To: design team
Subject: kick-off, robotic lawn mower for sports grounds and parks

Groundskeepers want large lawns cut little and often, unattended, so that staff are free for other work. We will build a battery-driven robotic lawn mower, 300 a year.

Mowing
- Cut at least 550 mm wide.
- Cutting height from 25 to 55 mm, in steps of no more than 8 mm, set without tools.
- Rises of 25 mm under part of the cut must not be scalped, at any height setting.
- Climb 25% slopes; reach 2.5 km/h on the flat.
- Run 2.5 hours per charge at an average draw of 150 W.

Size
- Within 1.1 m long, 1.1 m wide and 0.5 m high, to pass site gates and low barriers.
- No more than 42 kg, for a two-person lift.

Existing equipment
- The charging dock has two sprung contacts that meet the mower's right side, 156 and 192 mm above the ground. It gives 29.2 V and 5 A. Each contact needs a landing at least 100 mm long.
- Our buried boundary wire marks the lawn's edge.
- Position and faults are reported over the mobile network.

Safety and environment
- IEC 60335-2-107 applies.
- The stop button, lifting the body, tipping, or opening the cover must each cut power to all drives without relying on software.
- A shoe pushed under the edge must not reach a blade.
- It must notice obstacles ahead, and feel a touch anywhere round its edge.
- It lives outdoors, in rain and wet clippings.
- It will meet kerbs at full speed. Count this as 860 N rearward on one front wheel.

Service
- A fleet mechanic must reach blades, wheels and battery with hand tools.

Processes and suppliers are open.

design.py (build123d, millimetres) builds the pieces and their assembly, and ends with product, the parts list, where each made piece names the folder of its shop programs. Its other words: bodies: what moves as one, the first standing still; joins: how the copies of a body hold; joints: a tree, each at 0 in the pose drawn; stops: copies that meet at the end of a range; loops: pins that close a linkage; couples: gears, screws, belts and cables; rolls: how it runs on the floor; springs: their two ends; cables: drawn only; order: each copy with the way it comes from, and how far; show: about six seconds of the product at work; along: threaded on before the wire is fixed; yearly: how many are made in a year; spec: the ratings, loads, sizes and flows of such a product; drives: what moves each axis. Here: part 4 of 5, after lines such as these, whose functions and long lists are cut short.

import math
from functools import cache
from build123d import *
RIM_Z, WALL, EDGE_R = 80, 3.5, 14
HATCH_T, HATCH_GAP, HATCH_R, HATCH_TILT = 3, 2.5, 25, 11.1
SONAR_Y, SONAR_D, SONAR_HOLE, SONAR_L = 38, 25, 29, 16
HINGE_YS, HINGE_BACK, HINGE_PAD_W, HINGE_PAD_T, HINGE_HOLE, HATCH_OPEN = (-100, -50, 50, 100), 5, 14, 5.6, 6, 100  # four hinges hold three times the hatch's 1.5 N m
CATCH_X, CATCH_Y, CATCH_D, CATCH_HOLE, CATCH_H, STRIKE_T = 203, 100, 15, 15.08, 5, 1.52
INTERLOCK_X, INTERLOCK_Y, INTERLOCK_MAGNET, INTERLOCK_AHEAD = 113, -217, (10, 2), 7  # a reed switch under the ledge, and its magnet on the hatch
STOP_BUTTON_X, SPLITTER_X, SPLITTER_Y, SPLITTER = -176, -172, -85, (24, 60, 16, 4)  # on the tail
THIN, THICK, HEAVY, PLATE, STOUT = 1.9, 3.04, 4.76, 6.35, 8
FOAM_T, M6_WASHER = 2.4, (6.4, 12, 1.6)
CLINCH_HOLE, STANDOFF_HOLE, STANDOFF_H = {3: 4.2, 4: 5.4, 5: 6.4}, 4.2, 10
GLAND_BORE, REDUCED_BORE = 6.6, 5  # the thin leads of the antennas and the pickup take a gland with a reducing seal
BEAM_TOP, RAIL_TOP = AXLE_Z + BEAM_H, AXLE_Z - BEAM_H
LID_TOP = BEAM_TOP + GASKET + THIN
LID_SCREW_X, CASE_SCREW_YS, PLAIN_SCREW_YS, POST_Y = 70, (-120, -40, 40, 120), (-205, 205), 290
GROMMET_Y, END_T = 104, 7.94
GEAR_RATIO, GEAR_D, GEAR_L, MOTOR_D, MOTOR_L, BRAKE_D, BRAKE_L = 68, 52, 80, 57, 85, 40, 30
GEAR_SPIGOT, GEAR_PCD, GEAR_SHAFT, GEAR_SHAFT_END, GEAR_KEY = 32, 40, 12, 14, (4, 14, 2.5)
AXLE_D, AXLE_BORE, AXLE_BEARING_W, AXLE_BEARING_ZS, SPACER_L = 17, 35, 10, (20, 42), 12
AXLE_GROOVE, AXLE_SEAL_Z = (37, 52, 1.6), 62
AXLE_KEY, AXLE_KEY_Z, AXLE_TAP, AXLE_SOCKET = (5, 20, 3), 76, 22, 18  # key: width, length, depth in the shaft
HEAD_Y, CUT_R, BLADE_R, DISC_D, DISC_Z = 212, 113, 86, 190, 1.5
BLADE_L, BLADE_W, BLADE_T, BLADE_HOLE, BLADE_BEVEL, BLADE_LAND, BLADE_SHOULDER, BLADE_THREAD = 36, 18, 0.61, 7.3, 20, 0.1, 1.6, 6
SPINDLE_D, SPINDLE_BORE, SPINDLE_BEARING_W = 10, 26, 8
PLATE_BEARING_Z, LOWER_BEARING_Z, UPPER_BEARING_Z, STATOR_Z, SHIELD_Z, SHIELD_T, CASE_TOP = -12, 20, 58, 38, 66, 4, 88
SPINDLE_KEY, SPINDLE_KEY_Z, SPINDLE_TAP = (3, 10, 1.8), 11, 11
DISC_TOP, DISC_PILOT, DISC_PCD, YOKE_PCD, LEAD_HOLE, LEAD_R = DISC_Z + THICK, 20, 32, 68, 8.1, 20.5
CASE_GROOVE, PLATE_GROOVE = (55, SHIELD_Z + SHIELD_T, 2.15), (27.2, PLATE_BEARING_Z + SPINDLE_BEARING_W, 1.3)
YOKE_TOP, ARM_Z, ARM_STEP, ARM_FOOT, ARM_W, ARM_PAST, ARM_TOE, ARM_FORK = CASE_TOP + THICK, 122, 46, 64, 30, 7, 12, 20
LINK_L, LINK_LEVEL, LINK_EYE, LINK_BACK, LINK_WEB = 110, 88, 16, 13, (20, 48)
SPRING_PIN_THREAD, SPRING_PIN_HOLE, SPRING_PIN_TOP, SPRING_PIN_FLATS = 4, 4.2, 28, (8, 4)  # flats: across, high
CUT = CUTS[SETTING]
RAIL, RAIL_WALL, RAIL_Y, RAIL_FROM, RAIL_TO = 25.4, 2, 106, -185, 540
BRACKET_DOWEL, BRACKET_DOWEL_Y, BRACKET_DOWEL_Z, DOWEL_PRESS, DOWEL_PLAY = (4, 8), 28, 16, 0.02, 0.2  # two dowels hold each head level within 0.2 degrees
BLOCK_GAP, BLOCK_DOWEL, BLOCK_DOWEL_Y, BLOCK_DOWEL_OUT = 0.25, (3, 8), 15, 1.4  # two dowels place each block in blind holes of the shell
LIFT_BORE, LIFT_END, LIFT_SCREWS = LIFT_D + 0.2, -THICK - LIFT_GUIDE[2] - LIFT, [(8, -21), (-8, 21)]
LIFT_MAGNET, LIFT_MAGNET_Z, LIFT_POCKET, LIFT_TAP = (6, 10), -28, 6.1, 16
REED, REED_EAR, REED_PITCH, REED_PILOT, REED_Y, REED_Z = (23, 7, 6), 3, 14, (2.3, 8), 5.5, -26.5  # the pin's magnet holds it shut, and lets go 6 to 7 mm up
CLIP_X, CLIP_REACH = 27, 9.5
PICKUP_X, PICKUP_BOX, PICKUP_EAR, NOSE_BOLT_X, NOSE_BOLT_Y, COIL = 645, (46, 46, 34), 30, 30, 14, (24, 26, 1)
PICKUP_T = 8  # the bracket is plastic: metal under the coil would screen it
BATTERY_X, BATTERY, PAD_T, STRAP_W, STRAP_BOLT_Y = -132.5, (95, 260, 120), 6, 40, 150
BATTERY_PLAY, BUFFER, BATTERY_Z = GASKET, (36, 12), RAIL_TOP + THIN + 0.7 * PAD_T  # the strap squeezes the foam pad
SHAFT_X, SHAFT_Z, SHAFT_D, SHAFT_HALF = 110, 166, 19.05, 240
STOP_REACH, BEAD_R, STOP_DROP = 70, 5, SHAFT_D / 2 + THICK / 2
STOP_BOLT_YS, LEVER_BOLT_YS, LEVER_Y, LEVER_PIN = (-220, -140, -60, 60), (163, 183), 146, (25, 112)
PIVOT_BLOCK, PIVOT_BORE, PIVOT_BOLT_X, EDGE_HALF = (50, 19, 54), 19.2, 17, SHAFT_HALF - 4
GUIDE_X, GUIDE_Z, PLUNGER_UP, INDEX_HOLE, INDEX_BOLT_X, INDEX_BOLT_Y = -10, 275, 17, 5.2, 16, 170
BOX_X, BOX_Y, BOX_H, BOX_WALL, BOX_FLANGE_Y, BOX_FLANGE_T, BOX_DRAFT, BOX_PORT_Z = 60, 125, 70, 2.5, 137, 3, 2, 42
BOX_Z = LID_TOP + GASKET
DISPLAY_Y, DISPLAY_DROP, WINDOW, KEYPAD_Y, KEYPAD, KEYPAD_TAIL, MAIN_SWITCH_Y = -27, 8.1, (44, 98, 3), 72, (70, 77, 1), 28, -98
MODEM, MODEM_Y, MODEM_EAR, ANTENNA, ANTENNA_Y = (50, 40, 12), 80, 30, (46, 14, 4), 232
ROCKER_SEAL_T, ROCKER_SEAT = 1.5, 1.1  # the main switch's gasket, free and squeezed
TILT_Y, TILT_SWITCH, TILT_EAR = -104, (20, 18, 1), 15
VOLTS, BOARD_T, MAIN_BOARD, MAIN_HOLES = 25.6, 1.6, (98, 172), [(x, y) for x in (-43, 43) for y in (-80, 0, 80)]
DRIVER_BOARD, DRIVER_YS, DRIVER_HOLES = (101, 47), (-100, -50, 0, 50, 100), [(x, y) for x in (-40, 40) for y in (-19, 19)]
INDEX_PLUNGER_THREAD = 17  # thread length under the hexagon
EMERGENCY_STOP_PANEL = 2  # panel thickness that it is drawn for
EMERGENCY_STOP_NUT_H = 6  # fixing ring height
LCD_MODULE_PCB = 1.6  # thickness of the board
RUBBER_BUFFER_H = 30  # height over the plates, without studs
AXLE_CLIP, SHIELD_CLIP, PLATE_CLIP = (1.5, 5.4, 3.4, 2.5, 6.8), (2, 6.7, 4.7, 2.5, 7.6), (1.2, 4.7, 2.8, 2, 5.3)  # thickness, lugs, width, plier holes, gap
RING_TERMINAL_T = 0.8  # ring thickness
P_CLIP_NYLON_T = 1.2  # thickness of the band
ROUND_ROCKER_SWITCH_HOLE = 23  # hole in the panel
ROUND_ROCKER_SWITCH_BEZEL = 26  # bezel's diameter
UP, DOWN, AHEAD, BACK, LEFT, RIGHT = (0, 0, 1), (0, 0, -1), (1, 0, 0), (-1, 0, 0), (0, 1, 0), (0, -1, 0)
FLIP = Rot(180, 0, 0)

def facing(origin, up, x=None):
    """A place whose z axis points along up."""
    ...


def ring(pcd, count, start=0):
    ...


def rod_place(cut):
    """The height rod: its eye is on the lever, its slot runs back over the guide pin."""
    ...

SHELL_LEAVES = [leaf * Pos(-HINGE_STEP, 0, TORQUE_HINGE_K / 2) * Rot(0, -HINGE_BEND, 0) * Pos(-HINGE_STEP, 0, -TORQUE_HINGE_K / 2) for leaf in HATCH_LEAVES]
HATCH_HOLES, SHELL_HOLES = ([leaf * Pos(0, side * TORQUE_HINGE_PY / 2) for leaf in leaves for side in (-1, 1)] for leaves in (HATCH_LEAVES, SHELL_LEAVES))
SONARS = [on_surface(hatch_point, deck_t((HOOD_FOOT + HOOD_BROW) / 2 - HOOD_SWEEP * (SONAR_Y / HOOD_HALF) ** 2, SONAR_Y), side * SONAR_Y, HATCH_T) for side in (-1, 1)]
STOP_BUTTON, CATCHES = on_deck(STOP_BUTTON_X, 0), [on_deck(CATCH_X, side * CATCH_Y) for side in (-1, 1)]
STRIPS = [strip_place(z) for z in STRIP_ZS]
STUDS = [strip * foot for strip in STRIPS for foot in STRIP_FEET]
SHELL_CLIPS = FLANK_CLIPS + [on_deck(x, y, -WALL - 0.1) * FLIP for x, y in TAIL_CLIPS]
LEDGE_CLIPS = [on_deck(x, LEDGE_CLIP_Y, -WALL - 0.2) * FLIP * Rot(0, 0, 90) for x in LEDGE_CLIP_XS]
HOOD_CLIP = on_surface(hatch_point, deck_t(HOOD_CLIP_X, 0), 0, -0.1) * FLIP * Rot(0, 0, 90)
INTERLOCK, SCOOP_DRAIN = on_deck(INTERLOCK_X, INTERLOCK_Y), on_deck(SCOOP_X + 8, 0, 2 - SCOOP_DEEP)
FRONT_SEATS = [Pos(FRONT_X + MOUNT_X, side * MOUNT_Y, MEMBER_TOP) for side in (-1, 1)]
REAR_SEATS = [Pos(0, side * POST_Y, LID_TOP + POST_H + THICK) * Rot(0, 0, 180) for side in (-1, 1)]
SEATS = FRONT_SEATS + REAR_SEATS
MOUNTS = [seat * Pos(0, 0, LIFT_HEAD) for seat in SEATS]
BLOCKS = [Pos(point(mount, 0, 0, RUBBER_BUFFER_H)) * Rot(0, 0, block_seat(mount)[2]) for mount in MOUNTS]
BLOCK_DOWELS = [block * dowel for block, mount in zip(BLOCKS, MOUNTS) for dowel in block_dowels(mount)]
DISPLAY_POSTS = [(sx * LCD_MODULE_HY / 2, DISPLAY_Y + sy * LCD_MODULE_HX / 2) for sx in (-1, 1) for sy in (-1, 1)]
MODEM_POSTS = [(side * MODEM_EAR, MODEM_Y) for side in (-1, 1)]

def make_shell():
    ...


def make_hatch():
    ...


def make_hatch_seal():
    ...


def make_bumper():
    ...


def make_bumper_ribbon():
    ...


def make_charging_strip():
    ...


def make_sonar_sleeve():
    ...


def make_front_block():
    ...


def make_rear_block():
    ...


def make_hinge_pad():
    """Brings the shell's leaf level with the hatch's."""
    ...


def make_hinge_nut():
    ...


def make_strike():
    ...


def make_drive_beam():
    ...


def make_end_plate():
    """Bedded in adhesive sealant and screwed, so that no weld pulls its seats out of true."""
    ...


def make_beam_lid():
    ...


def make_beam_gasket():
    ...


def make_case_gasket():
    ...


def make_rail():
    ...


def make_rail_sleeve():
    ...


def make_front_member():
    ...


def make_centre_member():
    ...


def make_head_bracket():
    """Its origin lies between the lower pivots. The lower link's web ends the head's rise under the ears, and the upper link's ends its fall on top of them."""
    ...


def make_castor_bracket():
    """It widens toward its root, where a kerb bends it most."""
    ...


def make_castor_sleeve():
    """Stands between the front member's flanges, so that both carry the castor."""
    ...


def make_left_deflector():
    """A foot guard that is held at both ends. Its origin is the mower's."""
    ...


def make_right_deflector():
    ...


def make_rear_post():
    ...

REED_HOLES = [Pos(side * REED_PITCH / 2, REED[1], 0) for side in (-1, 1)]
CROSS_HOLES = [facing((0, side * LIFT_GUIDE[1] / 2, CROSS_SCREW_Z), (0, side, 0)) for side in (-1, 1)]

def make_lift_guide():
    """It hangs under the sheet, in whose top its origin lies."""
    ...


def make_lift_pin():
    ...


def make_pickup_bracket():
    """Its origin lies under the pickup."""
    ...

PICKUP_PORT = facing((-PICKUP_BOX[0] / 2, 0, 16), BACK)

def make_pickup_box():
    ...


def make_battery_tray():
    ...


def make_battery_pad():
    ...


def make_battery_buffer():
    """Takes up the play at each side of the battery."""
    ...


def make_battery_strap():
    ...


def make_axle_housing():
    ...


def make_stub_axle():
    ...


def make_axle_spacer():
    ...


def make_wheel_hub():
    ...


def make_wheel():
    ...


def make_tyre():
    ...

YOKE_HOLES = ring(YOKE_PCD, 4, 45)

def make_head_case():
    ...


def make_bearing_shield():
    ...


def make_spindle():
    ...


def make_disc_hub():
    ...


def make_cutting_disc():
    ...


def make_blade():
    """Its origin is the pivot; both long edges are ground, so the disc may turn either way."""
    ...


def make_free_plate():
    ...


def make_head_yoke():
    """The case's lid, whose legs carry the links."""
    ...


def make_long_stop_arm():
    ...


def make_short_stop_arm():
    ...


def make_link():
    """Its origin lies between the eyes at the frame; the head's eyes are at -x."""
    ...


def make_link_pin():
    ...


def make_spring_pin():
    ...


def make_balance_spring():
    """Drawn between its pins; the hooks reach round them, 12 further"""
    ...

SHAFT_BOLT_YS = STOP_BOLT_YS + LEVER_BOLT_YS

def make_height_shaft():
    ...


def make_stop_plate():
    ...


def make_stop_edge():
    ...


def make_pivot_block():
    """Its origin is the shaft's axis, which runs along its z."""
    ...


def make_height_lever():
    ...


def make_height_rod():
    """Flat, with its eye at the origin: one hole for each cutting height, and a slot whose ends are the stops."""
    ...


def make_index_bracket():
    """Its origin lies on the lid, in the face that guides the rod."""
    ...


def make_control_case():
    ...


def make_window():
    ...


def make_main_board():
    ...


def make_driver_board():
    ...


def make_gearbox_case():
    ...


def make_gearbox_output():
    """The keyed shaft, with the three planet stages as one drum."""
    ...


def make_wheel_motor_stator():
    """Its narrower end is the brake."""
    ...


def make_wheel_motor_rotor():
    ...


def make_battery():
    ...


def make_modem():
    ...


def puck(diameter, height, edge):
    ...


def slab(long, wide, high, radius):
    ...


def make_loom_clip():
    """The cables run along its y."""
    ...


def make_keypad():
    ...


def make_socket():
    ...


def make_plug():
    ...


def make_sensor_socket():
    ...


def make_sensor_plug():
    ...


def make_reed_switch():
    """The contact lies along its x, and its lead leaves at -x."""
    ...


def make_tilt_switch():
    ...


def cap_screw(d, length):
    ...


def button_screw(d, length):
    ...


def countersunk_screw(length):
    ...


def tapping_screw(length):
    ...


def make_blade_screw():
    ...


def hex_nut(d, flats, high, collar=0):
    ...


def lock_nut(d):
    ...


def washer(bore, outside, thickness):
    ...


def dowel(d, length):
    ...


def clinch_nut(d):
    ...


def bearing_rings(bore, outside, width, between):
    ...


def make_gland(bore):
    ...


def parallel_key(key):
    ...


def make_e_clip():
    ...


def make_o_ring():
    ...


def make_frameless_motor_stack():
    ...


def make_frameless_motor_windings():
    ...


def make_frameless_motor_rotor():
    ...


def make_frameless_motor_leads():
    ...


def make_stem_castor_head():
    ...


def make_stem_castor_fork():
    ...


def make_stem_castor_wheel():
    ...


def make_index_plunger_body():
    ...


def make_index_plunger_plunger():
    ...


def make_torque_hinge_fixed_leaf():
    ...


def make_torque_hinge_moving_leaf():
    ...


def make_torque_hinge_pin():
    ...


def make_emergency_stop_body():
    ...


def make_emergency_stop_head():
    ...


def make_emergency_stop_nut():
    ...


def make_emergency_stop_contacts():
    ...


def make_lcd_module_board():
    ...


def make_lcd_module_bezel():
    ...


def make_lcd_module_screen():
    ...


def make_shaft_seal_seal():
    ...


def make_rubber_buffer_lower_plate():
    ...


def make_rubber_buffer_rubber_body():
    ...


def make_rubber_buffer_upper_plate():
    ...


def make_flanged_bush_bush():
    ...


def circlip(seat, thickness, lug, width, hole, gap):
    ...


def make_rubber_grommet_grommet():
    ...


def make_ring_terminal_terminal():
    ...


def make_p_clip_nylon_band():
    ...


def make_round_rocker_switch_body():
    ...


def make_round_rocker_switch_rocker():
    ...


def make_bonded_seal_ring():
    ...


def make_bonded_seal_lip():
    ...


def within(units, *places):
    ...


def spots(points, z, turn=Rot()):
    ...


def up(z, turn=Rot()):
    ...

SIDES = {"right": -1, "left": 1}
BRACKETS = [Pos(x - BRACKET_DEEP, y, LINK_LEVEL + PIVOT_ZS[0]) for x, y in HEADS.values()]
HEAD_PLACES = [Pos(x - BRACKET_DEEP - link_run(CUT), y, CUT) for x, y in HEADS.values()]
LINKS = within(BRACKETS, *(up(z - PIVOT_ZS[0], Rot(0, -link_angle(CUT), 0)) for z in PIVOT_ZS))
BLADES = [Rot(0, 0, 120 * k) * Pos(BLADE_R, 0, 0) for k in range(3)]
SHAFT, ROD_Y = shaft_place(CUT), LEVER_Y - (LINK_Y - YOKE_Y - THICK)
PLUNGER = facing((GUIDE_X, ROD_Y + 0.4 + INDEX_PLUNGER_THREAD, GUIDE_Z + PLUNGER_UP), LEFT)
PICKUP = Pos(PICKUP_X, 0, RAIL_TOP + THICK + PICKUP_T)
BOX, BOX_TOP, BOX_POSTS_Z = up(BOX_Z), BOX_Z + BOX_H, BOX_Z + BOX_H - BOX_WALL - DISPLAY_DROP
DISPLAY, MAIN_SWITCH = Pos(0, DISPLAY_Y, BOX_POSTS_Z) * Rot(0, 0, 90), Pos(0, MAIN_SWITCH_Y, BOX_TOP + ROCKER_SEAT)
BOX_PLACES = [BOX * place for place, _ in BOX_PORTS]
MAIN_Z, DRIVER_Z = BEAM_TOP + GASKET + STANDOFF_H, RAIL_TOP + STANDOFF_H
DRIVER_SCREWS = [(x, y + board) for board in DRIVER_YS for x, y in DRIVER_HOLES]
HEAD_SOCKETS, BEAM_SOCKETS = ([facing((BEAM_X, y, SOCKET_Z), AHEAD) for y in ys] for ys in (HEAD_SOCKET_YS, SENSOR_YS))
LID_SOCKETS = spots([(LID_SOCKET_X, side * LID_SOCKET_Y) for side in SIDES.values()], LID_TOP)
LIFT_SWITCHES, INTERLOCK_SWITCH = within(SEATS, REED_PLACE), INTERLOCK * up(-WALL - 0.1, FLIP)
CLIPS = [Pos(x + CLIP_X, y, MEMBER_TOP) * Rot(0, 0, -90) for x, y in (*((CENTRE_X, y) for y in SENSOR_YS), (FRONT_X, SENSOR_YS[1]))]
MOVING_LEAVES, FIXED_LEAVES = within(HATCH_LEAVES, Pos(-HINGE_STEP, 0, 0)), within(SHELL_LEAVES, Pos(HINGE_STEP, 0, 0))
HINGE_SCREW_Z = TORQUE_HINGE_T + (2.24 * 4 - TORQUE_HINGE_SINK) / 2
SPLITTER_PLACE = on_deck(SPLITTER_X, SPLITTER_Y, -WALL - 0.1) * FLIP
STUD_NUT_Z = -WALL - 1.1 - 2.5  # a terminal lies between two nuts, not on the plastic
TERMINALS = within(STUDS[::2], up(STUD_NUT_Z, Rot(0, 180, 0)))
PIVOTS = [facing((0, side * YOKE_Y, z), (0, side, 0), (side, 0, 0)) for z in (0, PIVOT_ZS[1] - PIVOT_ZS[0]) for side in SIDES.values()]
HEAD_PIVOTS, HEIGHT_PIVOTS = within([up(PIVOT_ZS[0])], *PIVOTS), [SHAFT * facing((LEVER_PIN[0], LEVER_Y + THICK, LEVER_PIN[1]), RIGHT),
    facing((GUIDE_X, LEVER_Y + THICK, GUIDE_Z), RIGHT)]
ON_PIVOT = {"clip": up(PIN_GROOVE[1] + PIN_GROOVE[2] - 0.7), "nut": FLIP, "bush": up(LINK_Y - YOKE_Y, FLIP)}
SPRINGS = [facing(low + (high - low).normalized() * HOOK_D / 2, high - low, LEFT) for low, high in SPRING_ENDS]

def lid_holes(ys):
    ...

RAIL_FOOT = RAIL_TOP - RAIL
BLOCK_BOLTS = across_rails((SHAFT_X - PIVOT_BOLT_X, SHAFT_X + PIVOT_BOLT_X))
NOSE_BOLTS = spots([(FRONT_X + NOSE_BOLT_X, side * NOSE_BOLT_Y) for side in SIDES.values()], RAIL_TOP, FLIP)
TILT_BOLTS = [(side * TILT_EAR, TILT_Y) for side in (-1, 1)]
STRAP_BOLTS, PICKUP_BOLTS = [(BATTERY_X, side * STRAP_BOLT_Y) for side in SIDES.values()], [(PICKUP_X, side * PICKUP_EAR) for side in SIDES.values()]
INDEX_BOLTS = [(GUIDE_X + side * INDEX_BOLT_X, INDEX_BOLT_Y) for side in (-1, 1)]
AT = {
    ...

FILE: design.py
    "Long stop arm": HEAD_PLACES[::2],
    "Short stop arm": HEAD_PLACES[1:2],
    "Arm screw": within(HEAD_PLACES, *spots(YOKE_HOLES[1:3], YOKE_TOP + HEAVY)),
    "Spindle key": within(HEAD_PLACES, facing((SPINDLE_D / 2 - SPINDLE_KEY[2], 0, SPINDLE_KEY_Z), AHEAD, UP)),
    "Disc hub": HEAD_PLACES,
    "Cutting disc": within(HEAD_PLACES, up(DISC_Z)),
    "Disc nut": within(HEAD_PLACES, *within(BLADES, up(DISC_TOP))),
    "Disc screw": within(HEAD_PLACES, *spots(ring(DISC_PCD, 3, 60), DISC_Z, FLIP)),
    "Blade": within(HEAD_PLACES, *BLADES),
    "Blade screw": within(HEAD_PLACES, *within(BLADES, up(DISC_Z - BLADE_SHOULDER, FLIP))),
    "Free plate": HEAD_PLACES,
    "Plate bearing inner": within(HEAD_PLACES, up(PLATE_BEARING_Z)),
    "Plate bearing outer": within(HEAD_PLACES, up(PLATE_BEARING_Z)),
    "Plate circlip": within(HEAD_PLACES, up(PLATE_GROOVE[1])),
    "Spindle washer": within(HEAD_PLACES, up(PLATE_BEARING_Z, FLIP)),
    "Spindle screw": within(HEAD_PLACES, up(PLATE_BEARING_Z - 1, FLIP)),
    # The suspension
    "Link": LINKS,
    "Link bush": within(LINKS, *(Pos(x, 0, 0) * pivot * ON_PIVOT["bush"] for x in (0, -LINK_L) for pivot in PIVOTS[:2])),
    "Bracket pin": within(BRACKETS, *PIVOTS[:3]),
    "Bracket spring pin": within(BRACKETS, PIVOTS[3]),
    "Bracket clip": within(within(BRACKETS, *PIVOTS[:3]), ON_PIVOT["clip"]),
    "Bracket pin nut": within(BRACKETS, PIVOTS[3] * ON_PIVOT["nut"]),
    "Yoke pin": within(HEAD_PLACES, HEAD_PIVOTS[0], *HEAD_PIVOTS[2:]),
    "Yoke spring pin": within(HEAD_PLACES, HEAD_PIVOTS[1]),
    "Yoke clip": within(within(HEAD_PLACES, HEAD_PIVOTS[0], *HEAD_PIVOTS[2:]), ON_PIVOT["clip"]),
    "Yoke pin nut": within(HEAD_PLACES, HEAD_PIVOTS[1] * ON_PIVOT["nut"]),
    "Balance spring": SPRINGS,
    # The height setting
    "Height shaft": [SHAFT],
    "Stop plate": [SHAFT * up(-SHAFT_D / 2 - THICK)],
    "Stop edge": [SHAFT * Pos(STOP_REACH, 0, -STOP_DROP)],
    "Height lever": [SHAFT],
    "Shaft bolt": within([SHAFT], *spots([(0, y) for y in STOP_BOLT_YS], -SHAFT_D / 2 - THICK, FLIP)),
    "Lever bolt": within([SHAFT], *spots([(0, y) for y in LEVER_BOLT_YS], -SHAFT_D / 2 - THICK, FLIP)),
    "Shaft nut": within([SHAFT], *(Pos(0, y, SHAFT_D / 2 + THICK * (y in LEVER_BOLT_YS)) for y in SHAFT_BOLT_YS)),
    "Pivot block": [facing((SHAFT_X, side * RAIL_Y, SHAFT_Z), RIGHT) for side in SIDES.values()],
    "Block washer": spots(BLOCK_BOLTS, RAIL_TOP + PIVOT_BLOCK[2]),
    "Block bolt": spots(BLOCK_BOLTS, RAIL_TOP + PIVOT_BLOCK[2] + M6_WASHER[2]),
    "Block nut": spots(BLOCK_BOLTS, RAIL_FOOT, FLIP),
    "Height rod": [rod_place(CUT) * facing((0, ROD_Y, 0), RIGHT)],
    "Rod pin": HEIGHT_PIVOTS,
    "Rod bush": within(HEIGHT_PIVOTS, ON_PIVOT["bush"]),
    "Rod clip": within(HEIGHT_PIVOTS, ON_PIVOT["clip"]),
    "Index bracket": [Pos(GUIDE_X, LEVER_Y, LID_TOP)],
    "Index screw": spots(INDEX_BOLTS, LID_TOP + THICK),
    "Plunger body": [PLUNGER],

    "Plunger": [PLUNGER],
    "Plunger nut": [facing((GUIDE_X, LEVER_Y + THICK, GUIDE_Z + PLUNGER_UP), LEFT)],
    # The electrics
    "Battery tray": [Pos(BATTERY_X, 0, RAIL_TOP)],
    "Tray nut": spots(STRAP_BOLTS, RAIL_TOP, FLIP),
    "Battery pad": [Pos(BATTERY_X, 0, RAIL_TOP + THIN)],
    "Tray buffer": [facing((BATTERY_X + side * (BATTERY[0] / 2 + BATTERY_PLAY), 0, RAIL_TOP + 17.5), (-side, 0, 0)) for side in (-1, 1)],
    "Battery": [Pos(BATTERY_X, 0, BATTERY_Z)],
    "Battery strap": [Pos(BATTERY_X, 0, RAIL_TOP + THIN)],
    "Strap buffer": [facing((BATTERY_X, side * (BATTERY[1] / 2 + BATTERY_PLAY), BATTERY_Z + BATTERY[2] / 2), (0, -side, 0)) for side in (-1, 1)],
    "Strap screw": spots(STRAP_BOLTS, RAIL_TOP + 2 * THIN),
    "Driver board": spots([(0, y) for y in DRIVER_YS], DRIVER_Z),
    "Driver screw": spots(DRIVER_SCREWS, DRIVER_Z + BOARD_T),
    "Head socket": HEAD_SOCKETS,
    "Head socket nut": within(HEAD_SOCKETS, up(-THICK, FLIP)),
    "Head plug": HEAD_SOCKETS,
    "Sensor socket": BEAM_SOCKETS + LID_SOCKETS,
    "Sensor socket nut": within(BEAM_SOCKETS, up(-THICK, FLIP)) + within(LID_SOCKETS, up(-THIN, FLIP)),
    "Sensor plug": BEAM_SOCKETS + LID_SOCKETS,
    "Tilt switch": [Pos(0, TILT_Y, LID_TOP)],
    "Tilt nut": spots(TILT_BOLTS, LID_TOP - THIN, FLIP),
    "Tilt screw": spots(TILT_BOLTS, LID_TOP + 2),
    "Grommet": [Pos(0, GROMMET_Y, LID_TOP)],
    "Main board": [up(MAIN_Z)],
    "Main board screw": spots(MAIN_HOLES, MAIN_Z + BOARD_T),
    "Case gasket": [up(LID_TOP)],
    "Case gasket washer": spots(lid_holes(CASE_SCREW_YS), LID_TOP),
    "Control case": [BOX],
    "Case washer": spots(lid_holes(CASE_SCREW_YS), BOX_Z + BOX_FLANGE_T),
    "Case screw": spots(lid_holes(CASE_SCREW_YS), BOX_Z + BOX_FLANGE_T + 1),
    "Window": [Pos(0, DISPLAY_Y, BOX_TOP)],
    "Keypad": [Pos(0, KEYPAD_Y, BOX_TOP)],
    "Display board": [DISPLAY],
    "Display bezel": [DISPLAY],
    "Display screen": [DISPLAY],
    "Modem": [Pos(0, MODEM_Y, BOX_POSTS_Z)],
    "Module screw": spots(DISPLAY_POSTS, BOX_POSTS_Z - LCD_MODULE_PCB, FLIP) + spots(MODEM_POSTS, BOX_POSTS_Z - 2, FLIP),
    "Main switch body": [MAIN_SWITCH],
    "Main switch rocker": [MAIN_SWITCH],
    "Main switch gasket": [MAIN_SWITCH * FLIP],
    "Battery socket": BOX_PLACES[:1],
    "Battery plug": BOX_PLACES[:1],
    "Shell socket": BOX_PLACES[1:2],
    "Socket nut": within(BOX_PLACES[:2], up(-BOX_WALL, FLIP)),
    "Shell plug": BOX_PLACES[1:2],
    "Antenna gland": BOX_PLACES[2:],
    "Antenna gland nut": within(BOX_PLACES[2:], up(-BOX_WALL, FLIP)),
    "Antenna": spots([(0, side * ANTENNA_Y) for side in SIDES.values()], LID_TOP),
    "Pickup bracket": [PICKUP * up(-PICKUP_T)],
    "Nose bolt": NOSE_BOLTS,
    "Nose washer": within(NOSE_BOLTS, up(-THICK - PICKUP_T, FLIP)),
    "Nose nut": within(NOSE_BOLTS, up(-THICK - PICKUP_T - M6_WASHER[2], FLIP)),
    "Pickup coil": [PICKUP],
    "Pickup box": [PICKUP],
    "Pickup gland": [PICKUP * PICKUP_PORT],
    "Pickup gland nut": [PICKUP * PICKUP_PORT * up(-BOX_WALL, FLIP)],
    "Pickup screw": spots(PICKUP_BOLTS, RAIL_TOP + THICK + PICKUP_T + 4),
    "Lift guide": SEATS,
    "Guide screw": within(SEATS, *spots(LIFT_SCREWS, 0)),
    "Lift switch": LIFT_SWITCHES,
    "Switch screw": within(within(LIFT_SWITCHES, *REED_HOLES), up(REED_EAR)),
    "Cable clip": CLIPS,
    "Clip screw": within(CLIPS, Pos(CLIP_REACH, 0, 2 * P_CLIP_NYLON_T + 0.2)),
    # The shell
    "Shell": [Pos()],
    "Bumper": [Pos()],
    "Bumper ribbon": [Pos()],
    "Front block": BLOCKS[:2],
    "Rear block": BLOCKS[2:],
    "Block dowel": within(BLOCK_DOWELS, up(BLOCK_DOWEL_OUT - BLOCK_DOWEL[1])),
    "Mount lower plate": MOUNTS,
    "Mount rubber": MOUNTS,
    "Mount upper plate": MOUNTS,
    "Lift pin": SEATS,
    "Lift magnet": within(SEATS, up(LIFT_MAGNET_Z)),
    "Lift washer": within(FRONT_SEATS, up(LIFT_END, FLIP)),
    "Lift screw": within(FRONT_SEATS, up(LIFT_END - 2, FLIP)),
    "Cross screw": [seat * hole for seat, hole in zip(REAR_SEATS, CROSS_HOLES)],
    "Charging strip": STRIPS,
    "Strip stud": within(STUDS, up(THIN, FLIP)),
    "Strip washer": within(STUDS, up(-WALL - 0.1, FLIP)),
    "Strip thin nut": within(STUDS, up(STUD_NUT_Z)),
    "Ring terminal": TERMINALS,
    "Strip nut": [stud * up(STUD_NUT_Z - RING_TERMINAL_T * (k % 2 == 0), FLIP) for k, stud in enumerate(STUDS)],
    "Stop button body": [STOP_BUTTON],
    "Stop button head": [STOP_BUTTON],
    "Stop button nut": [STOP_BUTTON * up(EMERGENCY_STOP_PANEL - WALL - 0.2)],
    "Stop button contacts": [STOP_BUTTON],
    "Loom splitter": [SPLITTER_PLACE],
    "Shell loom clip": SHELL_CLIPS + LEDGE_CLIPS,
    "Hatch switch": [INTERLOCK_SWITCH],
    "Hatch seal": [Pos()],
    "Catch magnet": within(CATCHES, up(HATCH_GAP - STRIKE_T - CATCH_H)),
    "Hinge pad": within(SHELL_LEAVES, up(-HINGE_PAD_T)),
    "Fixed leaf": FIXED_LEAVES,
    "Hinge pin": FIXED_LEAVES,
    "Shell hinge screw": within(SHELL_HOLES, up(HINGE_SCREW_Z)),
    "Shell hinge nut": within(SHELL_HOLES, up(-HINGE_PAD_T - WALL - 0.1)),
    "Hatch": [Pos()],
    "Moving leaf": MOVING_LEAVES,
    "Hatch hinge screw": within(HATCH_HOLES, up(HINGE_SCREW_Z)),
    "Hatch hinge nut": within(HATCH_HOLES, up(-HATCH_T - 0.1)),
    "Hatch loom clip": [HOOD_CLIP],
    "Hatch magnet": [INTERLOCK * Pos(INTERLOCK_AHEAD, 0, HATCH_GAP - INTERLOCK_MAGNET[1] - 0.05)],
    "Strike": within(CATCHES, up(HATCH_GAP - STRIKE_T)),
    "Sonar sleeve": SONARS,
    "Sonar transducer": within(SONARS, up(-SONAR_L)),
}


def placed(name, piece):
    return [at * piece for at in AT[name]]


if __name__ == "__main__":
    m6_nut, m5_clinch, m4_clinch, m12_gland, gland_nut = lock_nut(6), clinch_nut(5), clinch_nut(4), make_gland(GLAND_BORE), hex_nut(12, 15, 5)
    pin_nut, reduced_gland = lock_nut(SPRING_PIN_THREAD), make_gland(REDUCED_BORE)
    axle_rings, spindle_rings = bearing_rings(AXLE_D, AXLE_BORE, AXLE_BEARING_W, 22.8), bearing_rings(SPINDLE_D, SPINDLE_BORE, SPINDLE_BEARING_W, 15.1)
    standoff, pin, spring_pin, clip, bush = washer(3, STANDOFF_HOLE, STANDOFF_H), make_link_pin(), make_spring_pin(), make_e_clip(), make_flanged_bush_bush()
    m6_washer, wide_washer, loom_clip, reed, hinge_nut = washer(*M6_WASHER), washer(5.3, 15, 1), make_loom_clip(), make_reed_switch(), make_hinge_nut()
    assembly = Compound(children=[
        *placed("Drive beam", make_drive_beam()),  # Drive beam
        *placed("End plate", make_end_plate()),  # End plate
        *placed("End screw", button_screw(4, 12)),  # End screw
        *placed("Beam nut", m5_clinch),  # Beam nut
        *placed("Stay nut", m5_clinch),  # Stay nut
        *placed("Beam standoff", standoff),  # Beam standoff
        *placed("Rail", make_rail()),  # Rail
        *placed("Rail sleeve", make_rail_sleeve()),  # Rail sleeve
        *placed("Bolt seal ring", make_bonded_seal_ring()),  # Bolt seal ring
        *placed("Bolt seal lip", make_bonded_seal_lip()),  # Bolt seal lip
        *placed("Beam bolt", button_screw(6, 40)),  # Beam bolt
        *placed("Tray bolt", button_screw(6, 35)),  # Tray bolt
        *placed("Rail nut", m6_nut),  # Rail nut
        *placed("Centre member", make_centre_member()),  # Centre member
        *placed("Front member", make_front_member()),  # Front member
        *placed("Member bolt", button_screw(6, 40)),  # Member bolt
        *placed("Member nut", m6_nut),  # Member nut
        *placed("Member clinch nut", m4_clinch),  # Member clinch nut
        *placed("Head bracket", make_head_bracket()),  # Head bracket
        *placed("Bracket dowel", dowel(*BRACKET_DOWEL)),  # Bracket dowel
        *placed("Right deflector", make_right_deflector()),  # Right deflector
        *placed("Left deflector", make_left_deflector()),  # Left deflector
        *placed("Web bolt", button_screw(6, 16)),  # Web bolt
        *placed("Deflector bolt", button_screw(6, 20)),  # Deflector bolt
        *placed("Stay screw", button_screw(5, 12)),  # Stay screw
        *placed("Web nut", m6_nut),  # Web nut
        *placed("Castor bracket", make_castor_bracket()),  # Castor bracket
        *placed("Castor sleeve", make_castor_sleeve()),  # Castor sleeve
        *placed("Castor rail bolt", cap_screw(6, 100)),  # Castor rail bolt
        *placed("Castor bracket bolt", cap_screw(6, 75)),  # Castor bracket bolt
        *placed("Castor bracket nut", m6_nut),  # Castor bracket nut
        *placed("Castor head", make_stem_castor_head()),  # Castor head
        *placed("Castor fork", make_stem_castor_fork()),  # Castor fork
        *placed("Castor wheel", make_stem_castor_wheel()),  # Castor wheel
        *placed("Castor nut", lock_nut(12)),  # Castor nut
        *placed("Beam gasket", make_beam_gasket()),  # Beam gasket
        *placed("Beam gasket washer", m6_washer),  # Beam gasket washer
        *placed("Beam lid", make_beam_lid()),  # Beam lid
        *placed("Lid standoff", standoff),  # Lid standoff
        *placed("Lid nut", m5_clinch),  # Lid nut
        *placed("Lid screw", button_screw(5, 10)),  # Lid screw
        *placed("Rear post", make_rear_post()),  # Rear post
        *placed("Post screw", button_screw(5, 12)),  # Post screw
        *placed("Gearbox case", make_gearbox_case()),  # Gearbox case
        *placed("Gearbox output", make_gearbox_output()),  # Gearbox output
        *placed("Wheel motor stator", make_wheel_motor_stator()),  # Wheel motor stator
        *placed("Wheel motor rotor", make_wheel_motor_rotor()),  # Wheel motor rotor
        *placed("Gearbox screw", cap_screw(5, 12)),  # Gearbox screw
        *placed("Housing O-ring", make_o_ring()),  # Housing O-ring
        *placed("Axle housing", make_axle_housing()),  # Axle housing
        *placed("Housing screw", cap_screw(5, 16)),  # Housing screw
        *placed("Stub axle", make_stub_axle()),  # Stub axle
        *placed("Axle bearing inner", axle_rings[0]),  # Axle bearing inner
        *placed("Axle bearing outer", axle_rings[1]),  # Axle bearing outer
        *placed("Axle spacer", make_axle_spacer()),  # Axle spacer
        *placed("Axle circlip", circlip(AXLE_GROOVE, *AXLE_CLIP)),  # Axle circlip
        *placed("Axle seal", make_shaft_seal_seal()),  # Axle seal
        *placed("Axle key", parallel_key(AXLE_KEY)),  # Axle key
        *placed("Wheel hub", make_wheel_hub()),  # Wheel hub
        *placed("Axle washer", washer(8.4, 23, 4)),  # Axle washer
        *placed("Axle screw", button_screw(8, 20)),  # Axle screw
        *placed("Wheel", make_wheel()),  # Wheel
        *placed("Tyre", make_tyre()),  # Tyre
        *placed("Wheel washer", m6_washer),  # Wheel washer
        *placed("Wheel screw", button_screw(6, 16)),  # Wheel screw
        *placed("Head case", make_head_case()),  # Head case
        *placed("Disc motor stack", make_frameless_motor_stack()),  # Disc motor stack
        *placed("Disc motor windings", make_frameless_motor_windings()),  # Disc motor windings
        *placed("Disc motor leads", make_frameless_motor_leads()),  # Disc motor leads
        *placed("Disc motor rotor", make_frameless_motor_rotor()),  # Disc motor rotor
        *placed("Spindle", make_spindle()),  # Spindle
        *placed("Spindle bearing inner", spindle_rings[0]),  # Spindle bearing inner
        *placed("Spindle bearing outer", spindle_rings[1]),  # Spindle bearing outer
        *placed("Bearing shield", make_bearing_shield()),  # Bearing shield
        *placed("Lead bush", washer(4.3, 8, 5)),  # Lead bush
        *placed("Shield circlip", circlip(CASE_GROOVE, *SHIELD_CLIP)),  # Shield circlip
        *placed("Lid O-ring", make_o_ring()),  # Lid O-ring
        *placed("Head yoke", make_head_yoke()),  # Head yoke
        *placed("Head gland", m12_gland),  # Head gland
        *placed("Head gland nut", gland_nut),  # Head gland nut
        *placed("Yoke screw", button_screw(4, 12)),  # Yoke screw
        *placed("Long stop arm", make_long_stop_arm()),  # Long stop arm
        *placed("Short stop arm", make_short_stop_arm()),  # Short stop arm
        *placed("Arm screw", button_screw(4, 16)),  # Arm screw
        *placed("Spindle key", parallel_key(SPINDLE_KEY)),  # Spindle key
        *placed("Disc hub", make_disc_hub()),  # Disc hub
        *placed("Cutting disc", make_cutting_disc()),  # Cutting disc
        *placed("Disc nut", m4_clinch),  # Disc nut
        *placed("Disc screw", button_screw(4, 12)),  # Disc screw
        *placed("Blade", make_blade()),  # Blade
        *placed("Blade screw", make_blade_screw()),  # Blade screw
        *placed("Free plate", make_free_plate()),  # Free plate
        *placed("Plate bearing inner", spindle_rings[0]),  # Plate bearing inner
        *placed("Plate bearing outer", spindle_rings[1]),  # Plate bearing outer
        *placed("Plate circlip", circlip(PLATE_GROOVE, *PLATE_CLIP)),  # Plate circlip
        *placed("Spindle washer", wide_washer),  # Spindle washer
        *placed("Spindle screw", button_screw(5, 10)),  # Spindle screw
        *placed("Link", make_link()),  # Link
        *placed("Link bush", bush),  # Link bush
        *placed("Bracket pin", pin),  # Bracket pin
        *placed("Bracket spring pin", spring_pin),  # Bracket spring pin
        *placed("Bracket clip", clip),  # Bracket clip
        *placed("Bracket pin nut", pin_nut),  # Bracket pin nut
        *placed("Yoke pin", pin),  # Yoke pin
        *placed("Yoke spring pin", spring_pin),  # Yoke spring pin
        *placed("Yoke clip", clip),  # Yoke clip
        *placed("Yoke pin nut", pin_nut),  # Yoke pin nut
        *placed("Balance spring", make_balance_spring()),  # Balance spring
        *placed("Height shaft", make_height_shaft()),  # Height shaft
        *placed("Stop plate", make_stop_plate()),  # Stop plate
        *placed("Stop edge", make_stop_edge()),  # Stop edge
        *placed("Height lever", make_height_lever()),  # Height lever
        *placed("Shaft bolt", button_screw(5, 30)),  # Shaft bolt
        *placed("Lever bolt", button_screw(5, 35)),  # Lever bolt
        *placed("Shaft nut", lock_nut(5)),  # Shaft nut
        *placed("Pivot block", make_pivot_block()),  # Pivot block
        *placed("Block washer", m6_washer),  # Block washer
        *placed("Block bolt", cap_screw(6, 90)),  # Block bolt
        *placed("Block nut", m6_nut),  # Block nut
        *placed("Height rod", make_height_rod()),  # Height rod
        *placed("Rod pin", pin),  # Rod pin
        *placed("Rod bush", bush),  # Rod bush
        *placed("Rod clip", clip),  # Rod clip
        *placed("Index bracket", make_index_bracket()),  # Index bracket
        *placed("Index screw", button_screw(5, 8)),  # Index screw
        *placed("Plunger body", make_index_plunger_body()),  # Plunger body
        *placed("Plunger", make_index_plunger_plunger()),  # Plunger
        *placed("Plunger nut", hex_nut(10, 16, 5)),  # Plunger nut
        *placed("Battery tray", make_battery_tray()),  # Battery tray
        *placed("Tray nut", m5_clinch),  # Tray nut
        *placed("Battery pad", make_battery_pad()),  # Battery pad
        *placed("Battery", make_battery()),  # Battery
        *placed("Tray buffer", make_battery_buffer()),  # Tray buffer
        *placed("Strap buffer", make_battery_buffer()),  # Strap buffer
        *placed("Battery strap", make_battery_strap()),  # Battery strap
        *placed("Strap screw", button_screw(5, 8)),  # Strap screw
        *placed("Driver board", make_driver_board()),  # Driver board
        *placed("Driver screw", button_screw(3, 6)),  # Driver screw
        *placed("Head socket", make_socket()),  # Head socket
        *placed("Head socket nut", hex_nut(20, 24, 5)),  # Head socket nut
        *placed("Head plug", make_plug()),  # Head plug
        *placed("Sensor socket", make_sensor_socket()),  # Sensor socket
        *placed("Sensor socket nut", hex_nut(10, 12, 2.5)),  # Sensor socket nut
        *placed("Sensor plug", make_sensor_plug()),  # Sensor plug
        *placed("Tilt switch", make_tilt_switch()),  # Tilt switch
        *placed("Tilt nut", clinch_nut(3)),  # Tilt nut
        *placed("Tilt screw", button_screw(3, 6)),  # Tilt screw
        *placed("Grommet", make_rubber_grommet_grommet()),  # Grommet
        *placed("Main board", make_main_board()),  # Main board
        *placed("Main board screw", button_screw(3, 6)),  # Main board screw
        *placed("Case gasket", make_case_gasket()),  # Case gasket
        *placed("Case gasket washer", m6_washer),  # Case gasket washer
        *placed("Control case", make_control_case()),  # Control case
        *placed("Case washer", wide_washer),  # Case washer
        *placed("Case screw", button_screw(5, 16)),  # Case screw
        *placed("Window", make_window()),  # Window
        *placed("Keypad", make_keypad()),  # Keypad
        *placed("Display board", make_lcd_module_board()),  # Display board
        *placed("Display bezel", make_lcd_module_bezel()),  # Display bezel
        *placed("Display screen", make_lcd_module_screen()),  # Display screen
        *placed("Modem", make_modem()),  # Modem
        *placed("Module screw", tapping_screw(9.5)),  # Module screw
        *placed("Main switch body", make_round_rocker_switch_body()),  # Main switch body
        *placed("Main switch rocker", make_round_rocker_switch_rocker()),  # Main switch rocker
        *placed("Main switch gasket", washer(ROUND_ROCKER_SWITCH_HOLE - 0.3, ROUND_ROCKER_SWITCH_BEZEL, ROCKER_SEAL_T)),  # Main switch gasket
        *placed("Battery socket", make_socket()),  # Battery socket
        *placed("Battery plug", make_plug()),  # Battery plug
        *placed("Shell socket", make_socket()),  # Shell socket
        *placed("Socket nut", hex_nut(20, 24, 5)),  # Socket nut
        *placed("Shell plug", make_plug()),  # Shell plug
        *placed("Antenna gland", reduced_gland),  # Antenna gland
        *placed("Antenna gland nut", gland_nut),  # Antenna gland nut
        *placed("Antenna", puck(*ANTENNA)),  # Antenna
        *placed("Pickup bracket", make_pickup_bracket()),  # Pickup bracket
        *placed("Nose bolt", button_screw(6, 25)),  # Nose bolt
        *placed("Nose washer", m6_washer),  # Nose washer
        *placed("Nose nut", m6_nut),  # Nose nut
        *placed("Pickup coil", puck(*COIL)),  # Pickup coil
        *placed("Pickup box", make_pickup_box()),  # Pickup box
        *placed("Pickup gland", reduced_gland),  # Pickup gland
        *placed("Pickup gland nut", gland_nut),  # Pickup gland nut
        *placed("Pickup screw", button_screw(4, 12)),  # Pickup screw
        *placed("Lift guide", make_lift_guide()),  # Lift guide
        *placed("Guide screw", button_screw(5, 16)),  # Guide screw
        *placed("Lift switch", reed),  # Lift switch
        *placed("Switch screw", tapping_screw(9.5)),  # Switch screw
        *placed("Cable clip", make_p_clip_nylon_band()),  # Cable clip
        *placed("Clip screw", button_screw(4, 10)),  # Clip screw
        *placed("Shell", make_shell()),  # Shell
        *placed("Bumper", make_bumper()),  # Bumper
        *placed("Bumper ribbon", make_bumper_ribbon()),  # Bumper ribbon
        *placed("Front block", make_front_block()),  # Front block
        *placed("Rear block", make_rear_block()),  # Rear block
        *placed("Block dowel", dowel(*BLOCK_DOWEL)),  # Block dowel
        *placed("Mount lower plate", make_rubber_buffer_lower_plate()),  # Mount lower plate
        *placed("Mount rubber", make_rubber_buffer_rubber_body()),  # Mount rubber
        *placed("Mount upper plate", make_rubber_buffer_upper_plate()),  # Mount upper plate
        *placed("Lift pin", make_lift_pin()),  # Lift pin
        *placed("Lift magnet", puck(*LIFT_MAGNET, 0.15)),  # Lift magnet
        *placed("Lift washer", washer(8.4, 24, 2)),  # Lift washer
        *placed("Lift screw", button_screw(8, 12)),  # Lift screw
        *placed("Cross screw", button_screw(6, 20)),  # Cross screw
        *placed("Charging strip", make_charging_strip()),  # Charging strip
        *placed("Strip stud", puck(5, 18, 0.6)),  # Strip stud
        *placed("Strip washer", wide_washer),  # Strip washer
        *placed("Strip thin nut", hex_nut(5, 8, 2.5)),  # Strip thin nut
        *placed("Ring terminal", make_ring_terminal_terminal()),  # Ring terminal
        *placed("Strip nut", lock_nut(5)),  # Strip nut
        *placed("Stop button body", make_emergency_stop_body()),  # Stop button body
        *placed("Stop button head", make_emergency_stop_head()),  # Stop button head
        *placed("Stop button nut", make_emergency_stop_nut()),  # Stop button nut
        *placed("Stop button contacts", make_emergency_stop_contacts()),  # Stop button contacts
        *placed("Loom splitter", slab(*SPLITTER)),  # Loom splitter
        *placed("Shell loom clip", loom_clip),  # Shell loom clip
        *placed("Hatch switch", reed),  # Hatch switch
        *placed("Hatch seal", make_hatch_seal()),  # Hatch seal
        *placed("Catch magnet", puck(CATCH_D, CATCH_H, 0.15)),  # Catch magnet
        *placed("Hinge pad", make_hinge_pad()),  # Hinge pad
        *placed("Fixed leaf", make_torque_hinge_fixed_leaf()),  # Fixed leaf
        *placed("Hinge pin", make_torque_hinge_pin()),  # Hinge pin
        *placed("Shell hinge screw", countersunk_screw(16)),  # Shell hinge screw
        *placed("Shell hinge nut", hinge_nut),  # Shell hinge nut
        *placed("Hatch", make_hatch()),  # Hatch
        *placed("Moving leaf", make_torque_hinge_moving_leaf()),  # Moving leaf
        *placed("Hatch hinge screw", countersunk_screw(10)),  # Hatch hinge screw
        *placed("Hatch hinge nut", hinge_nut),  # Hatch hinge nut
        *placed("Hatch loom clip", loom_clip),  # Hatch loom clip
        *placed("Hatch magnet", puck(*INTERLOCK_MAGNET, 0.15)),  # Hatch magnet
        *placed("Strike", make_strike()),  # Strike
        *placed("Sonar sleeve", make_sonar_sleeve()),  # Sonar sleeve
        *placed("Sonar transducer", puck(SONAR_D, SONAR_L, 0.5)),  # Sonar transducer
    ])


# The product


def made(folder, kind, **more):
    return {"folder": folder, "material": kind[0], "finish": kind[1], **more}


def bought(name, material=None, finish=None, grams=None, **more):
    return {"bought": name, **({"material": material, "finish": finish, "grams": grams} if material else {}), **more}


def stainless(name):
    return {"bought": name, "material": "stainless steel", "finish": "stainless steel"}


def thread(male, d, pitch, start, end, x=0, y=0):
    return {"male": male, "d": d, "pitch": pitch, "from": [x, y, start], "to": [x, y, end]}


def gland_lock_nut(d, grams):
    return bought(f"cable gland lock nut M{d} x 1.5, nylon", "nylon", "grey plastic", grams, threads=[thread(False, d, 1.5, 0, 5)])


def socket(kind):
    return bought(f"sealed panel socket M20, {kind}", "nylon", "black plastic", 14, threads=[thread(True, 20, 1.5, 0, -11)])


def cable_plug(kind):
    return bought(f"sealed cable plug with lock ring, {kind}", "nylon", "black plastic", 22, threads=[thread(False, 20, 1.5, 4, 14)])


SHEET, TUBE, BAR = ("aluminium 5052-H32", "aluminium"), ("aluminium 6063-T6", "aluminium"), ("aluminium 6061-T6", "aluminium")
STAINLESS, SHAFTING, CHROME_STEEL = (("stainless steel " + grade, "stainless steel") for grade in ("304", "303", "420"))
WHITE_ABS, FOAM = ("ABS", "white plastic"), ("foam", "black rubber")  # the foam is closed-cell EPDM
RUBBER, NYLON, BOARD = ("rubber EPDM", "black rubber"), ("PA6-GF30", "dark grey plastic"), ("FR4", "green plastic")
CASTOR = "swivel castor, stem or bolt hole 100 x 32, M12 x 25, 80 kg"
GEARMOTOR = f"brushless motor 24 V 80 W with Hall sensors, spring-applied brake 0.25 N m and planetary gearbox {GEAR_RATIO}:1"
DISC_MOTOR = "frameless brushless motor 50 x 8 with Hall sensors, 24 V 50 W, 0.25 N m"
INDEX_PLUNGER = "index plunger M10x1, pin 5, travel 5, no rest position"
DISPLAY_MODULE = "character or graphic LCD module 2004, 20 x 4, 98 x 60, 5 V"
ROCKER = "sealed round rocker switch IP65 with panel gasket, hole 23, on-off, 16 A 250 V"
REED_SWITCH = bought("potted reed switch IP67 with lead, 23 x 14 x 6, normally open, 100 V 0.5 A", "nylon", "black plastic", 4)
SENSOR_SOCKET = "sealed panel socket M8 with pigtail, 3 poles, keyed, 60 V 3 A"
MOUNT = "rubber buffer mount 30 x 30 M8, two studs 20 mm"
STOP = "emergency stop button 22 mm, 40 mm head, twist release, 2 NC"
HINGE = "torque hinge 40 x 40, left, 1.2 N m, for M4"
BOLT_SEAL = "bonded seal M6, 6.7 x 11 x 1, nitrile, 400 bar"
WIDE_WASHER = bought("large or penny washer ISO7093 M5, 15 x 1, stainless", "stainless steel", "stainless steel", 1.21)
LOOM_CLIPS = bought("self-adhesive cable clip 19 x 19, nylon", "nylon", "white plastic", 0.9)
BUSH = bought("flanged plain bush 6 x 8 x 4, flange 12, plastic", "POM", "grey plastic", 0.22)
REDUCED_GLAND = bought("cable gland M12 x 1.5 with reducing seal, cable 2 to 5 mm, nylon, IP68", "nylon", "grey plastic", 4, threads=[thread(True, 12, 1.5, 0, -8)])

PIECES = {
    "Drive beam": made("drive_beam", SHEET),
    "End plate": made("end_plate", SHEET),
    "End screw": stainless("ISO7380 M4x12"),
    "Beam nut": bought("CLINCH M5"),
    "Stay nut": bought("CLINCH M5"),
    "Beam standoff": bought("STANDOFF M3x10"),
    "Rail": made("rail", TUBE),
    "Rail sleeve": made("rail_sleeve", TUBE),
    "Bolt seal ring": bought(BOLT_SEAL, "steel", "zinc steel", 0.32),
    "Bolt seal lip": bought(BOLT_SEAL, "rubber", "black rubber", 0.023),
    "Beam bolt": stainless("ISO7380 M6x40"),
    "Tray bolt": stainless("ISO7380 M6x35"),
    "Rail nut": stainless("ISO7040 M6"),
    "Centre member": made("centre_member", SHEET),
    "Front member": made("front_member", SHEET),
    "Member bolt": stainless("ISO7380 M6x40"),
    "Member nut": stainless("ISO7040 M6"),
    "Member clinch nut": bought("CLINCH M4"),
    "Head bracket": made("head_bracket", SHEET),
    "Bracket dowel": stainless("ISO2338 4x8"),
    "Right deflector": made("right_deflector", (SHEET[0], "black paint")),
    "Left deflector": made("left_deflector", (SHEET[0], "black paint")),
    "Web bolt": stainless("ISO7380 M6x16"),
    "Deflector bolt": stainless("ISO7380 M6x20"),
    "Stay screw": stainless("ISO7380 M5x12"),
    "Web nut": stainless("ISO7040 M6"),
    "Castor bracket": made("castor_bracket", STAINLESS),
    "Castor sleeve": made("castor_sleeve", TUBE),
    "Castor rail bolt": stainless("ISO4762 M6x100"),
    "Castor bracket bolt": stainless("ISO4762 M6x75"),
    "Castor bracket nut": stainless("ISO7040 M6"),
    "Castor head": bought(CASTOR, "steel", "zinc steel", 82, threads=[thread(True, 12, 1.75, 0, 25)]),
    "Castor fork": bought(CASTOR, "steel", "zinc steel", 155),
    "Castor wheel": bought(CASTOR, "rubber", "grey rubber", 230),
    "Castor nut": stainless("ISO7040 M12"),
    "Beam gasket": made("beam_gasket", FOAM),
    "Beam gasket washer": stainless("ISO7089 M6"),
    "Beam lid": made("beam_lid", SHEET),
    "Lid standoff": bought("STANDOFF M3x10"),
    "Lid nut": bought("CLINCH M5"),
    "Lid screw": stainless("ISO7380 M5x10"),
    "Rear post": made("rear_post", SHEET),
    "Post screw": stainless("ISO7380 M5x12"),
    "Gearbox case": bought(GEARMOTOR, "steel", "blackened steel", 480, threads=[thread(False, 5, 0.8, -END_T, -END_T - 10, x, y) for x, y in ring(GEAR_PCD, 4, 45)]),
    "Gearbox output": bought(GEARMOTOR, "steel", "steel", 520),
    "Wheel motor stator": bought(GEARMOTOR, "steel", "black paint", 880),
    "Wheel motor rotor": bought(GEARMOTOR, "steel", "steel", 220),
    "Gearbox screw": stainless("ISO4762 M5x12"),
    "Housing O-ring": bought("ORING 56x1.5"),
    "Axle housing": made("axle_housing", BAR),
    "Housing screw": stainless("ISO4762 M5x16"),
    "Stub axle": made("stub_axle", CHROME_STEEL),
    "Axle bearing inner": bought("BEARING 6003 2RS", "steel", "steel", 14),
    "Axle bearing outer": bought("BEARING 6003 2RS", "steel", "steel", 25),
    "Axle spacer": made("axle_spacer", SHAFTING),
    "Axle circlip": bought("bore circlip DIN 472 35 x 1.5, groove 37 x 1.6", "spring steel", "blackened steel", 3.28, flexible=True),
    "Axle seal": bought("rotary shaft seal 22 x 35 x 7, type A, nbr", "rubber", "black rubber", 9),
    "Axle key": bought("parallel key DIN6885 A 5 x 5 x 20, steel C45", "steel", "steel", 3.71),
    "Wheel hub": made("wheel_hub", BAR),
    "Axle washer": bought("thick washer DIN6340 M8, 23 x 4, zinc steel", "steel", "zinc steel", 11.3),
    "Axle screw": stainless("ISO7380 M8x20"),
    "Wheel": made("wheel", NYLON),
    "Tyre": made("tyre", ("rubber NR", "black rubber")),
    "Wheel washer": stainless("ISO7089 M6"),
    "Wheel screw": stainless("ISO7380 M6x16"),
    "Head case": made("head_case", BAR),
    "Disc motor stack": bought(DISC_MOTOR, "steel", "steel", 39.6),
    "Disc motor windings": bought(DISC_MOTOR, "copper", "copper", 43),
    "Disc motor leads": bought(DISC_MOTOR, "FR4", "green plastic", 1.94),
    "Disc motor rotor": bought(DISC_MOTOR, "steel", "steel", 32.5),
    "Spindle": made("spindle", SHAFTING),
    "Spindle bearing inner": bought("BEARING 6000 2RS", "steel", "steel", 6),
    "Spindle bearing outer": bought("BEARING 6000 2RS", "steel", "steel", 13),
    "Bearing shield": made("bearing_shield", BAR),
    "Lead bush": bought("round spacer M4 x 5, bore 4.3, outside 8, nylon", "nylon", "white plastic", 0.2),
    "Shield circlip": bought("bore circlip DIN 472 52 x 2, groove 55 x 2.15", "spring steel", "blackened steel", 8.77, flexible=True),
    "Lid O-ring": bought("ORING 56x1.5"),
    "Head yoke": made("head_yoke", SHEET),
    "Head gland": bought("GLAND M12"),
    "Head gland nut": gland_lock_nut(12, 0.6),
    "Yoke screw": stainless("ISO7380 M4x12"),
    "Long stop arm": made("long_stop_arm", SHEET),
    "Short stop arm": made("short_stop_arm", SHEET),
    "Arm screw": stainless("ISO7380 M4x16"),
    "Spindle key": bought("parallel key DIN6885 A 3 x 3 x 10, steel C45", "steel", "steel", 0.66),
    "Disc hub": made("disc_hub", BAR),
    "Cutting disc": made("cutting_disc", SHEET),
    "Disc nut": bought("CLINCH M4"),
    "Disc screw": stainless("ISO7380 M4x12"),
    "Blade": made("blade", CHROME_STEEL),
    "Blade screw": bought("mower blade shoulder screw M4, shoulder 7 x 1.6, stainless", "stainless steel", "stainless steel", 2.6,
                          threads=[thread(True, 4, 0.7, -BLADE_SHOULDER, -BLADE_SHOULDER - BLADE_THREAD)]),
    "Free plate": made("free_plate", NYLON),
    "Plate bearing inner": bought("BEARING 6000 2RS", "steel", "steel", 6),
    "Plate bearing outer": bought("BEARING 6000 2RS", "steel", "steel", 13),
    "Plate circlip": bought("bore circlip DIN 472 26 x 1.2, groove 27.2 x 1.3", "spring steel", "blackened steel", 1.59, flexible=True),
    "Spindle washer": WIDE_WASHER,
    "Spindle screw": stainless("ISO7380 M5x10"),
    "Link": made("link", STAINLESS),
    "Link bush": BUSH,
    "Bracket pin": made("link_pin", SHAFTING),
    "Bracket spring pin": made("spring_pin", SHAFTING),
    "Bracket clip": bought("DIN6799 5"),
    "Bracket pin nut": stainless("ISO10511 M4"),
    "Yoke pin": made("link_pin", SHAFTING),
    "Yoke spring pin": made("spring_pin", SHAFTING),
    "Yoke clip": bought("DIN6799 5"),

    "Yoke pin nut": stainless("ISO10511 M4"),
    "Balance spring": made("balance_spring", STAINLESS),
    "Height shaft": made("height_shaft", BAR),
    "Stop plate": made("stop_plate", SHEET),
    "Stop edge": made("stop_edge", ("PA6", "white plastic"), flexible=True),
    "Height lever": made("height_lever", SHEET),
    "Shaft bolt": stainless("ISO7380 M5x30"),
    "Lever bolt": stainless("ISO7380 M5x35"),
    "Shaft nut": stainless("ISO7040 M5"),
    "Pivot block": made("pivot_block", ("acetal (POM)", "white plastic")),
    "Block washer": stainless("ISO7089 M6"),
    "Block bolt": stainless("ISO4762 M6x90"),
    "Block nut": stainless("ISO7040 M6"),
    "Height rod": made("height_rod", STAINLESS),
    "Rod pin": made("link_pin", SHAFTING),
    "Rod bush": BUSH,
    "Rod clip": bought("DIN6799 5"),
    "Index bracket": made("index_bracket", STAINLESS),
    "Index screw": stainless("ISO7380 M5x8"),
    "Plunger body": bought(INDEX_PLUNGER, "steel", "blackened steel", 10, threads=[thread(True, 10, 1, -1, -INDEX_PLUNGER_THREAD)]),
    "Plunger": bought(INDEX_PLUNGER, "steel", "black plastic", 10),
    "Plunger nut": bought("ISO4035 M10x1"),
    "Battery tray": made("battery_tray", SHEET),
    "Tray nut": bought("CLINCH M5"),
    "Battery pad": made("battery_pad", FOAM),
    "Battery": bought("lithium iron phosphate battery 25.6 V 15 Ah, 30 A, with protection board and thermistor", "ABS", "black plastic", 4300),
    "Tray buffer": made("battery_buffer", FOAM),
    "Strap buffer": made("battery_buffer", FOAM),
    "Battery strap": made("battery_strap", SHEET),
    "Strap screw": stainless("ISO7380 M5x8"),
    "Driver board": made("driver_board", BOARD),
    "Driver screw": stainless("ISO7380 M3x6"),
    "Head socket": socket("8 poles, keyed, 60 V 10 A"),
    "Head socket nut": gland_lock_nut(20, 1.4),
    "Head plug": cable_plug("8 poles, keyed, 60 V 10 A"),
    "Sensor socket": bought(SENSOR_SOCKET, "brass", "nickel", 6, threads=[thread(True, 10, 0.75, 0, -12), thread(False, 8, 1, 3, -4)]),
    "Sensor socket nut": bought("panel nut M10 x 0.75, 12 across flats, brass", "brass", "nickel", 1, threads=[thread(False, 10, 0.75, 0, 2.5)]),
    "Sensor plug": bought("sealed cable plug M8, moulded on, 3 poles, keyed, 60 V 3 A", "nylon", "black plastic", 6, threads=[thread(True, 8, 1, 3, -3.5)]),
    "Tilt switch": bought("sealed, damped tilt switch with lead, opens beyond 30 degrees any way, 30 V 0.5 A", "nylon", "black plastic", 10),
    "Tilt nut": bought("CLINCH M3"),
    "Tilt screw": stainless("ISO7380 M3x6"),
    "Grommet": bought("rubber grommet for a 25 mm hole, 25 x 19, 2 mm panel", "rubber", "black rubber", 2.99, flexible=True),
    "Main board": made("main_board", BOARD),
    "Main board screw": stainless("ISO7380 M3x6"),
    "Case gasket": made("case_gasket", FOAM),
    "Case gasket washer": stainless("ISO7089 M6"),
    "Control case": made("control_case", ("ABS", "light grey plastic")),
    "Case washer": WIDE_WASHER,
    "Case screw": stainless("ISO7380 M5x16"),
    "Window": made("window", ("acrylic", "clear")),
    "Keypad": bought("membrane keypad 4 x 4, self-adhesive, 35 V 100 mA", "PET", "dark grey plastic", 8),
    "Display board": bought(DISPLAY_MODULE, "FR4", "green plastic", 18.8),
    "Display bezel": bought(DISPLAY_MODULE, "steel", "black paint", 14.8),
    "Display screen": bought(DISPLAY_MODULE, "glass", "#9fb845 plastic", 33.6),
    "Modem": bought("GSM modem with GPS receiver, serial, 5 V 2 W", "aluminium", "aluminium", 40),
    "Module screw": bought("TAPPING 2.9x9.5"),
    "Main switch body": bought(ROCKER, "nylon", "black plastic", 6),
    "Main switch rocker": bought(ROCKER, "nylon", "black plastic", 2.5),
    "Main switch gasket": bought(ROCKER, "silicone", "black rubber", 0.2),
    "Battery socket": socket("2 poles, keyed, 60 V 35 A"),
    "Battery plug": cable_plug("2 poles, keyed, 60 V 35 A"),
    "Shell socket": socket("12 poles, keyed, 60 V 10 A"),
    "Socket nut": gland_lock_nut(20, 1.4),
    "Shell plug": cable_plug("12 poles, keyed, 60 V 10 A"),
    "Antenna gland": REDUCED_GLAND,
    "Antenna gland nut": gland_lock_nut(12, 0.6),
    "Antenna": bought("adhesive puck antenna 46 x 14, GSM and GPS", "ABS", "black plastic", 35),
    "Pickup bracket": made("pickup_bracket", ("ABS", "black plastic")),
    "Nose bolt": stainless("ISO7380 M6x25"),
    "Nose washer": stainless("ISO7089 M6"),
    "Nose nut": stainless("ISO7040 M6"),
    "Pickup coil": bought("boundary wire pickup coil 150 mH, potted", "epoxy", "black plastic", 30),
    "Pickup box": made("pickup_box", ("PA12", "black plastic")),
    "Pickup gland": REDUCED_GLAND,
    "Pickup gland nut": gland_lock_nut(12, 0.6),
    "Pickup screw": stainless("ISO7380 M4x12"),
    "Lift guide": made("lift_guide", ("acetal (POM)", "white plastic")),
    "Guide screw": stainless("ISO7380 M5x16"),
    "Lift switch": REED_SWITCH,
    "Switch screw": stainless("TAPPING 2.9x9.5"),
    "Cable clip": bought("nylon P-clip 3 mm, 10 wide, M4, black", "nylon", "black plastic", 0.5, flexible=True),
    "Clip screw": stainless("ISO7380 M4x10"),
    "Shell": made("shell", WHITE_ABS),
    "Bumper": made("bumper", RUBBER),
    "Bumper ribbon": bought("contact ribbon switch 14 x 3, 24 V 0.1 A", "rubber", "black rubber", 170),
    "Front block": made("front_block", WHITE_ABS),
    "Rear block": made("rear_block", WHITE_ABS),
    "Block dowel": stainless("ISO2338 3x8"),
    "Mount lower plate": bought(MOUNT, "steel", "zinc steel", 18.4, threads=[thread(True, 8, 1.25, 0, -20)]),
    "Mount rubber": bought(MOUNT, "rubber", "black rubber", 20.6),
    "Mount upper plate": bought(MOUNT, "steel", "zinc steel", 18.4, threads=[thread(True, 8, 1.25, RUBBER_BUFFER_H, RUBBER_BUFFER_H + 20)]),
    "Lift pin": made("lift_pin", BAR),
    "Lift magnet": bought("MAGNET 6x10"),
    "Lift washer": bought("large or penny washer ISO7093 M8, 24 x 2, stainless", "stainless steel", "stainless steel", 6.3),
    "Lift screw": stainless("ISO7380 M8x12"),
    "Cross screw": stainless("ISO7380 M6x20"),
    "Charging strip": made("charging_strip", STAINLESS),
    "Strip stud": bought("STUD M5x18"),
    "Strip washer": WIDE_WASHER,
    "Strip thin nut": stainless("ISO4035 M5"),
    "Ring terminal": bought("crimp ring terminal M5, bare, 1.5-2.5 mm2", "copper", "tin", 0.76),
    "Strip nut": stainless("ISO7040 M5"),
    "Stop button body": bought(STOP, "nylon", "yellow plastic", 14, threads=[thread(True, 22, 1.5, -13, -0.5)]),
    "Stop button head": bought(STOP, "nylon", "red plastic", 14),
    "Stop button nut": bought(STOP, "nylon", "black plastic", 4, threads=[thread(False, 22, 1.5, -EMERGENCY_STOP_PANEL - EMERGENCY_STOP_NUT_H, -EMERGENCY_STOP_PANEL)]),
    "Stop button contacts": bought(STOP, "nylon", "dark grey plastic", 28),
    "Loom splitter": bought("overmoulded loom splitter, 1 in 7 out, 60 V 10 A", "TPU", "black plastic", 25),
    "Shell loom clip": LOOM_CLIPS,
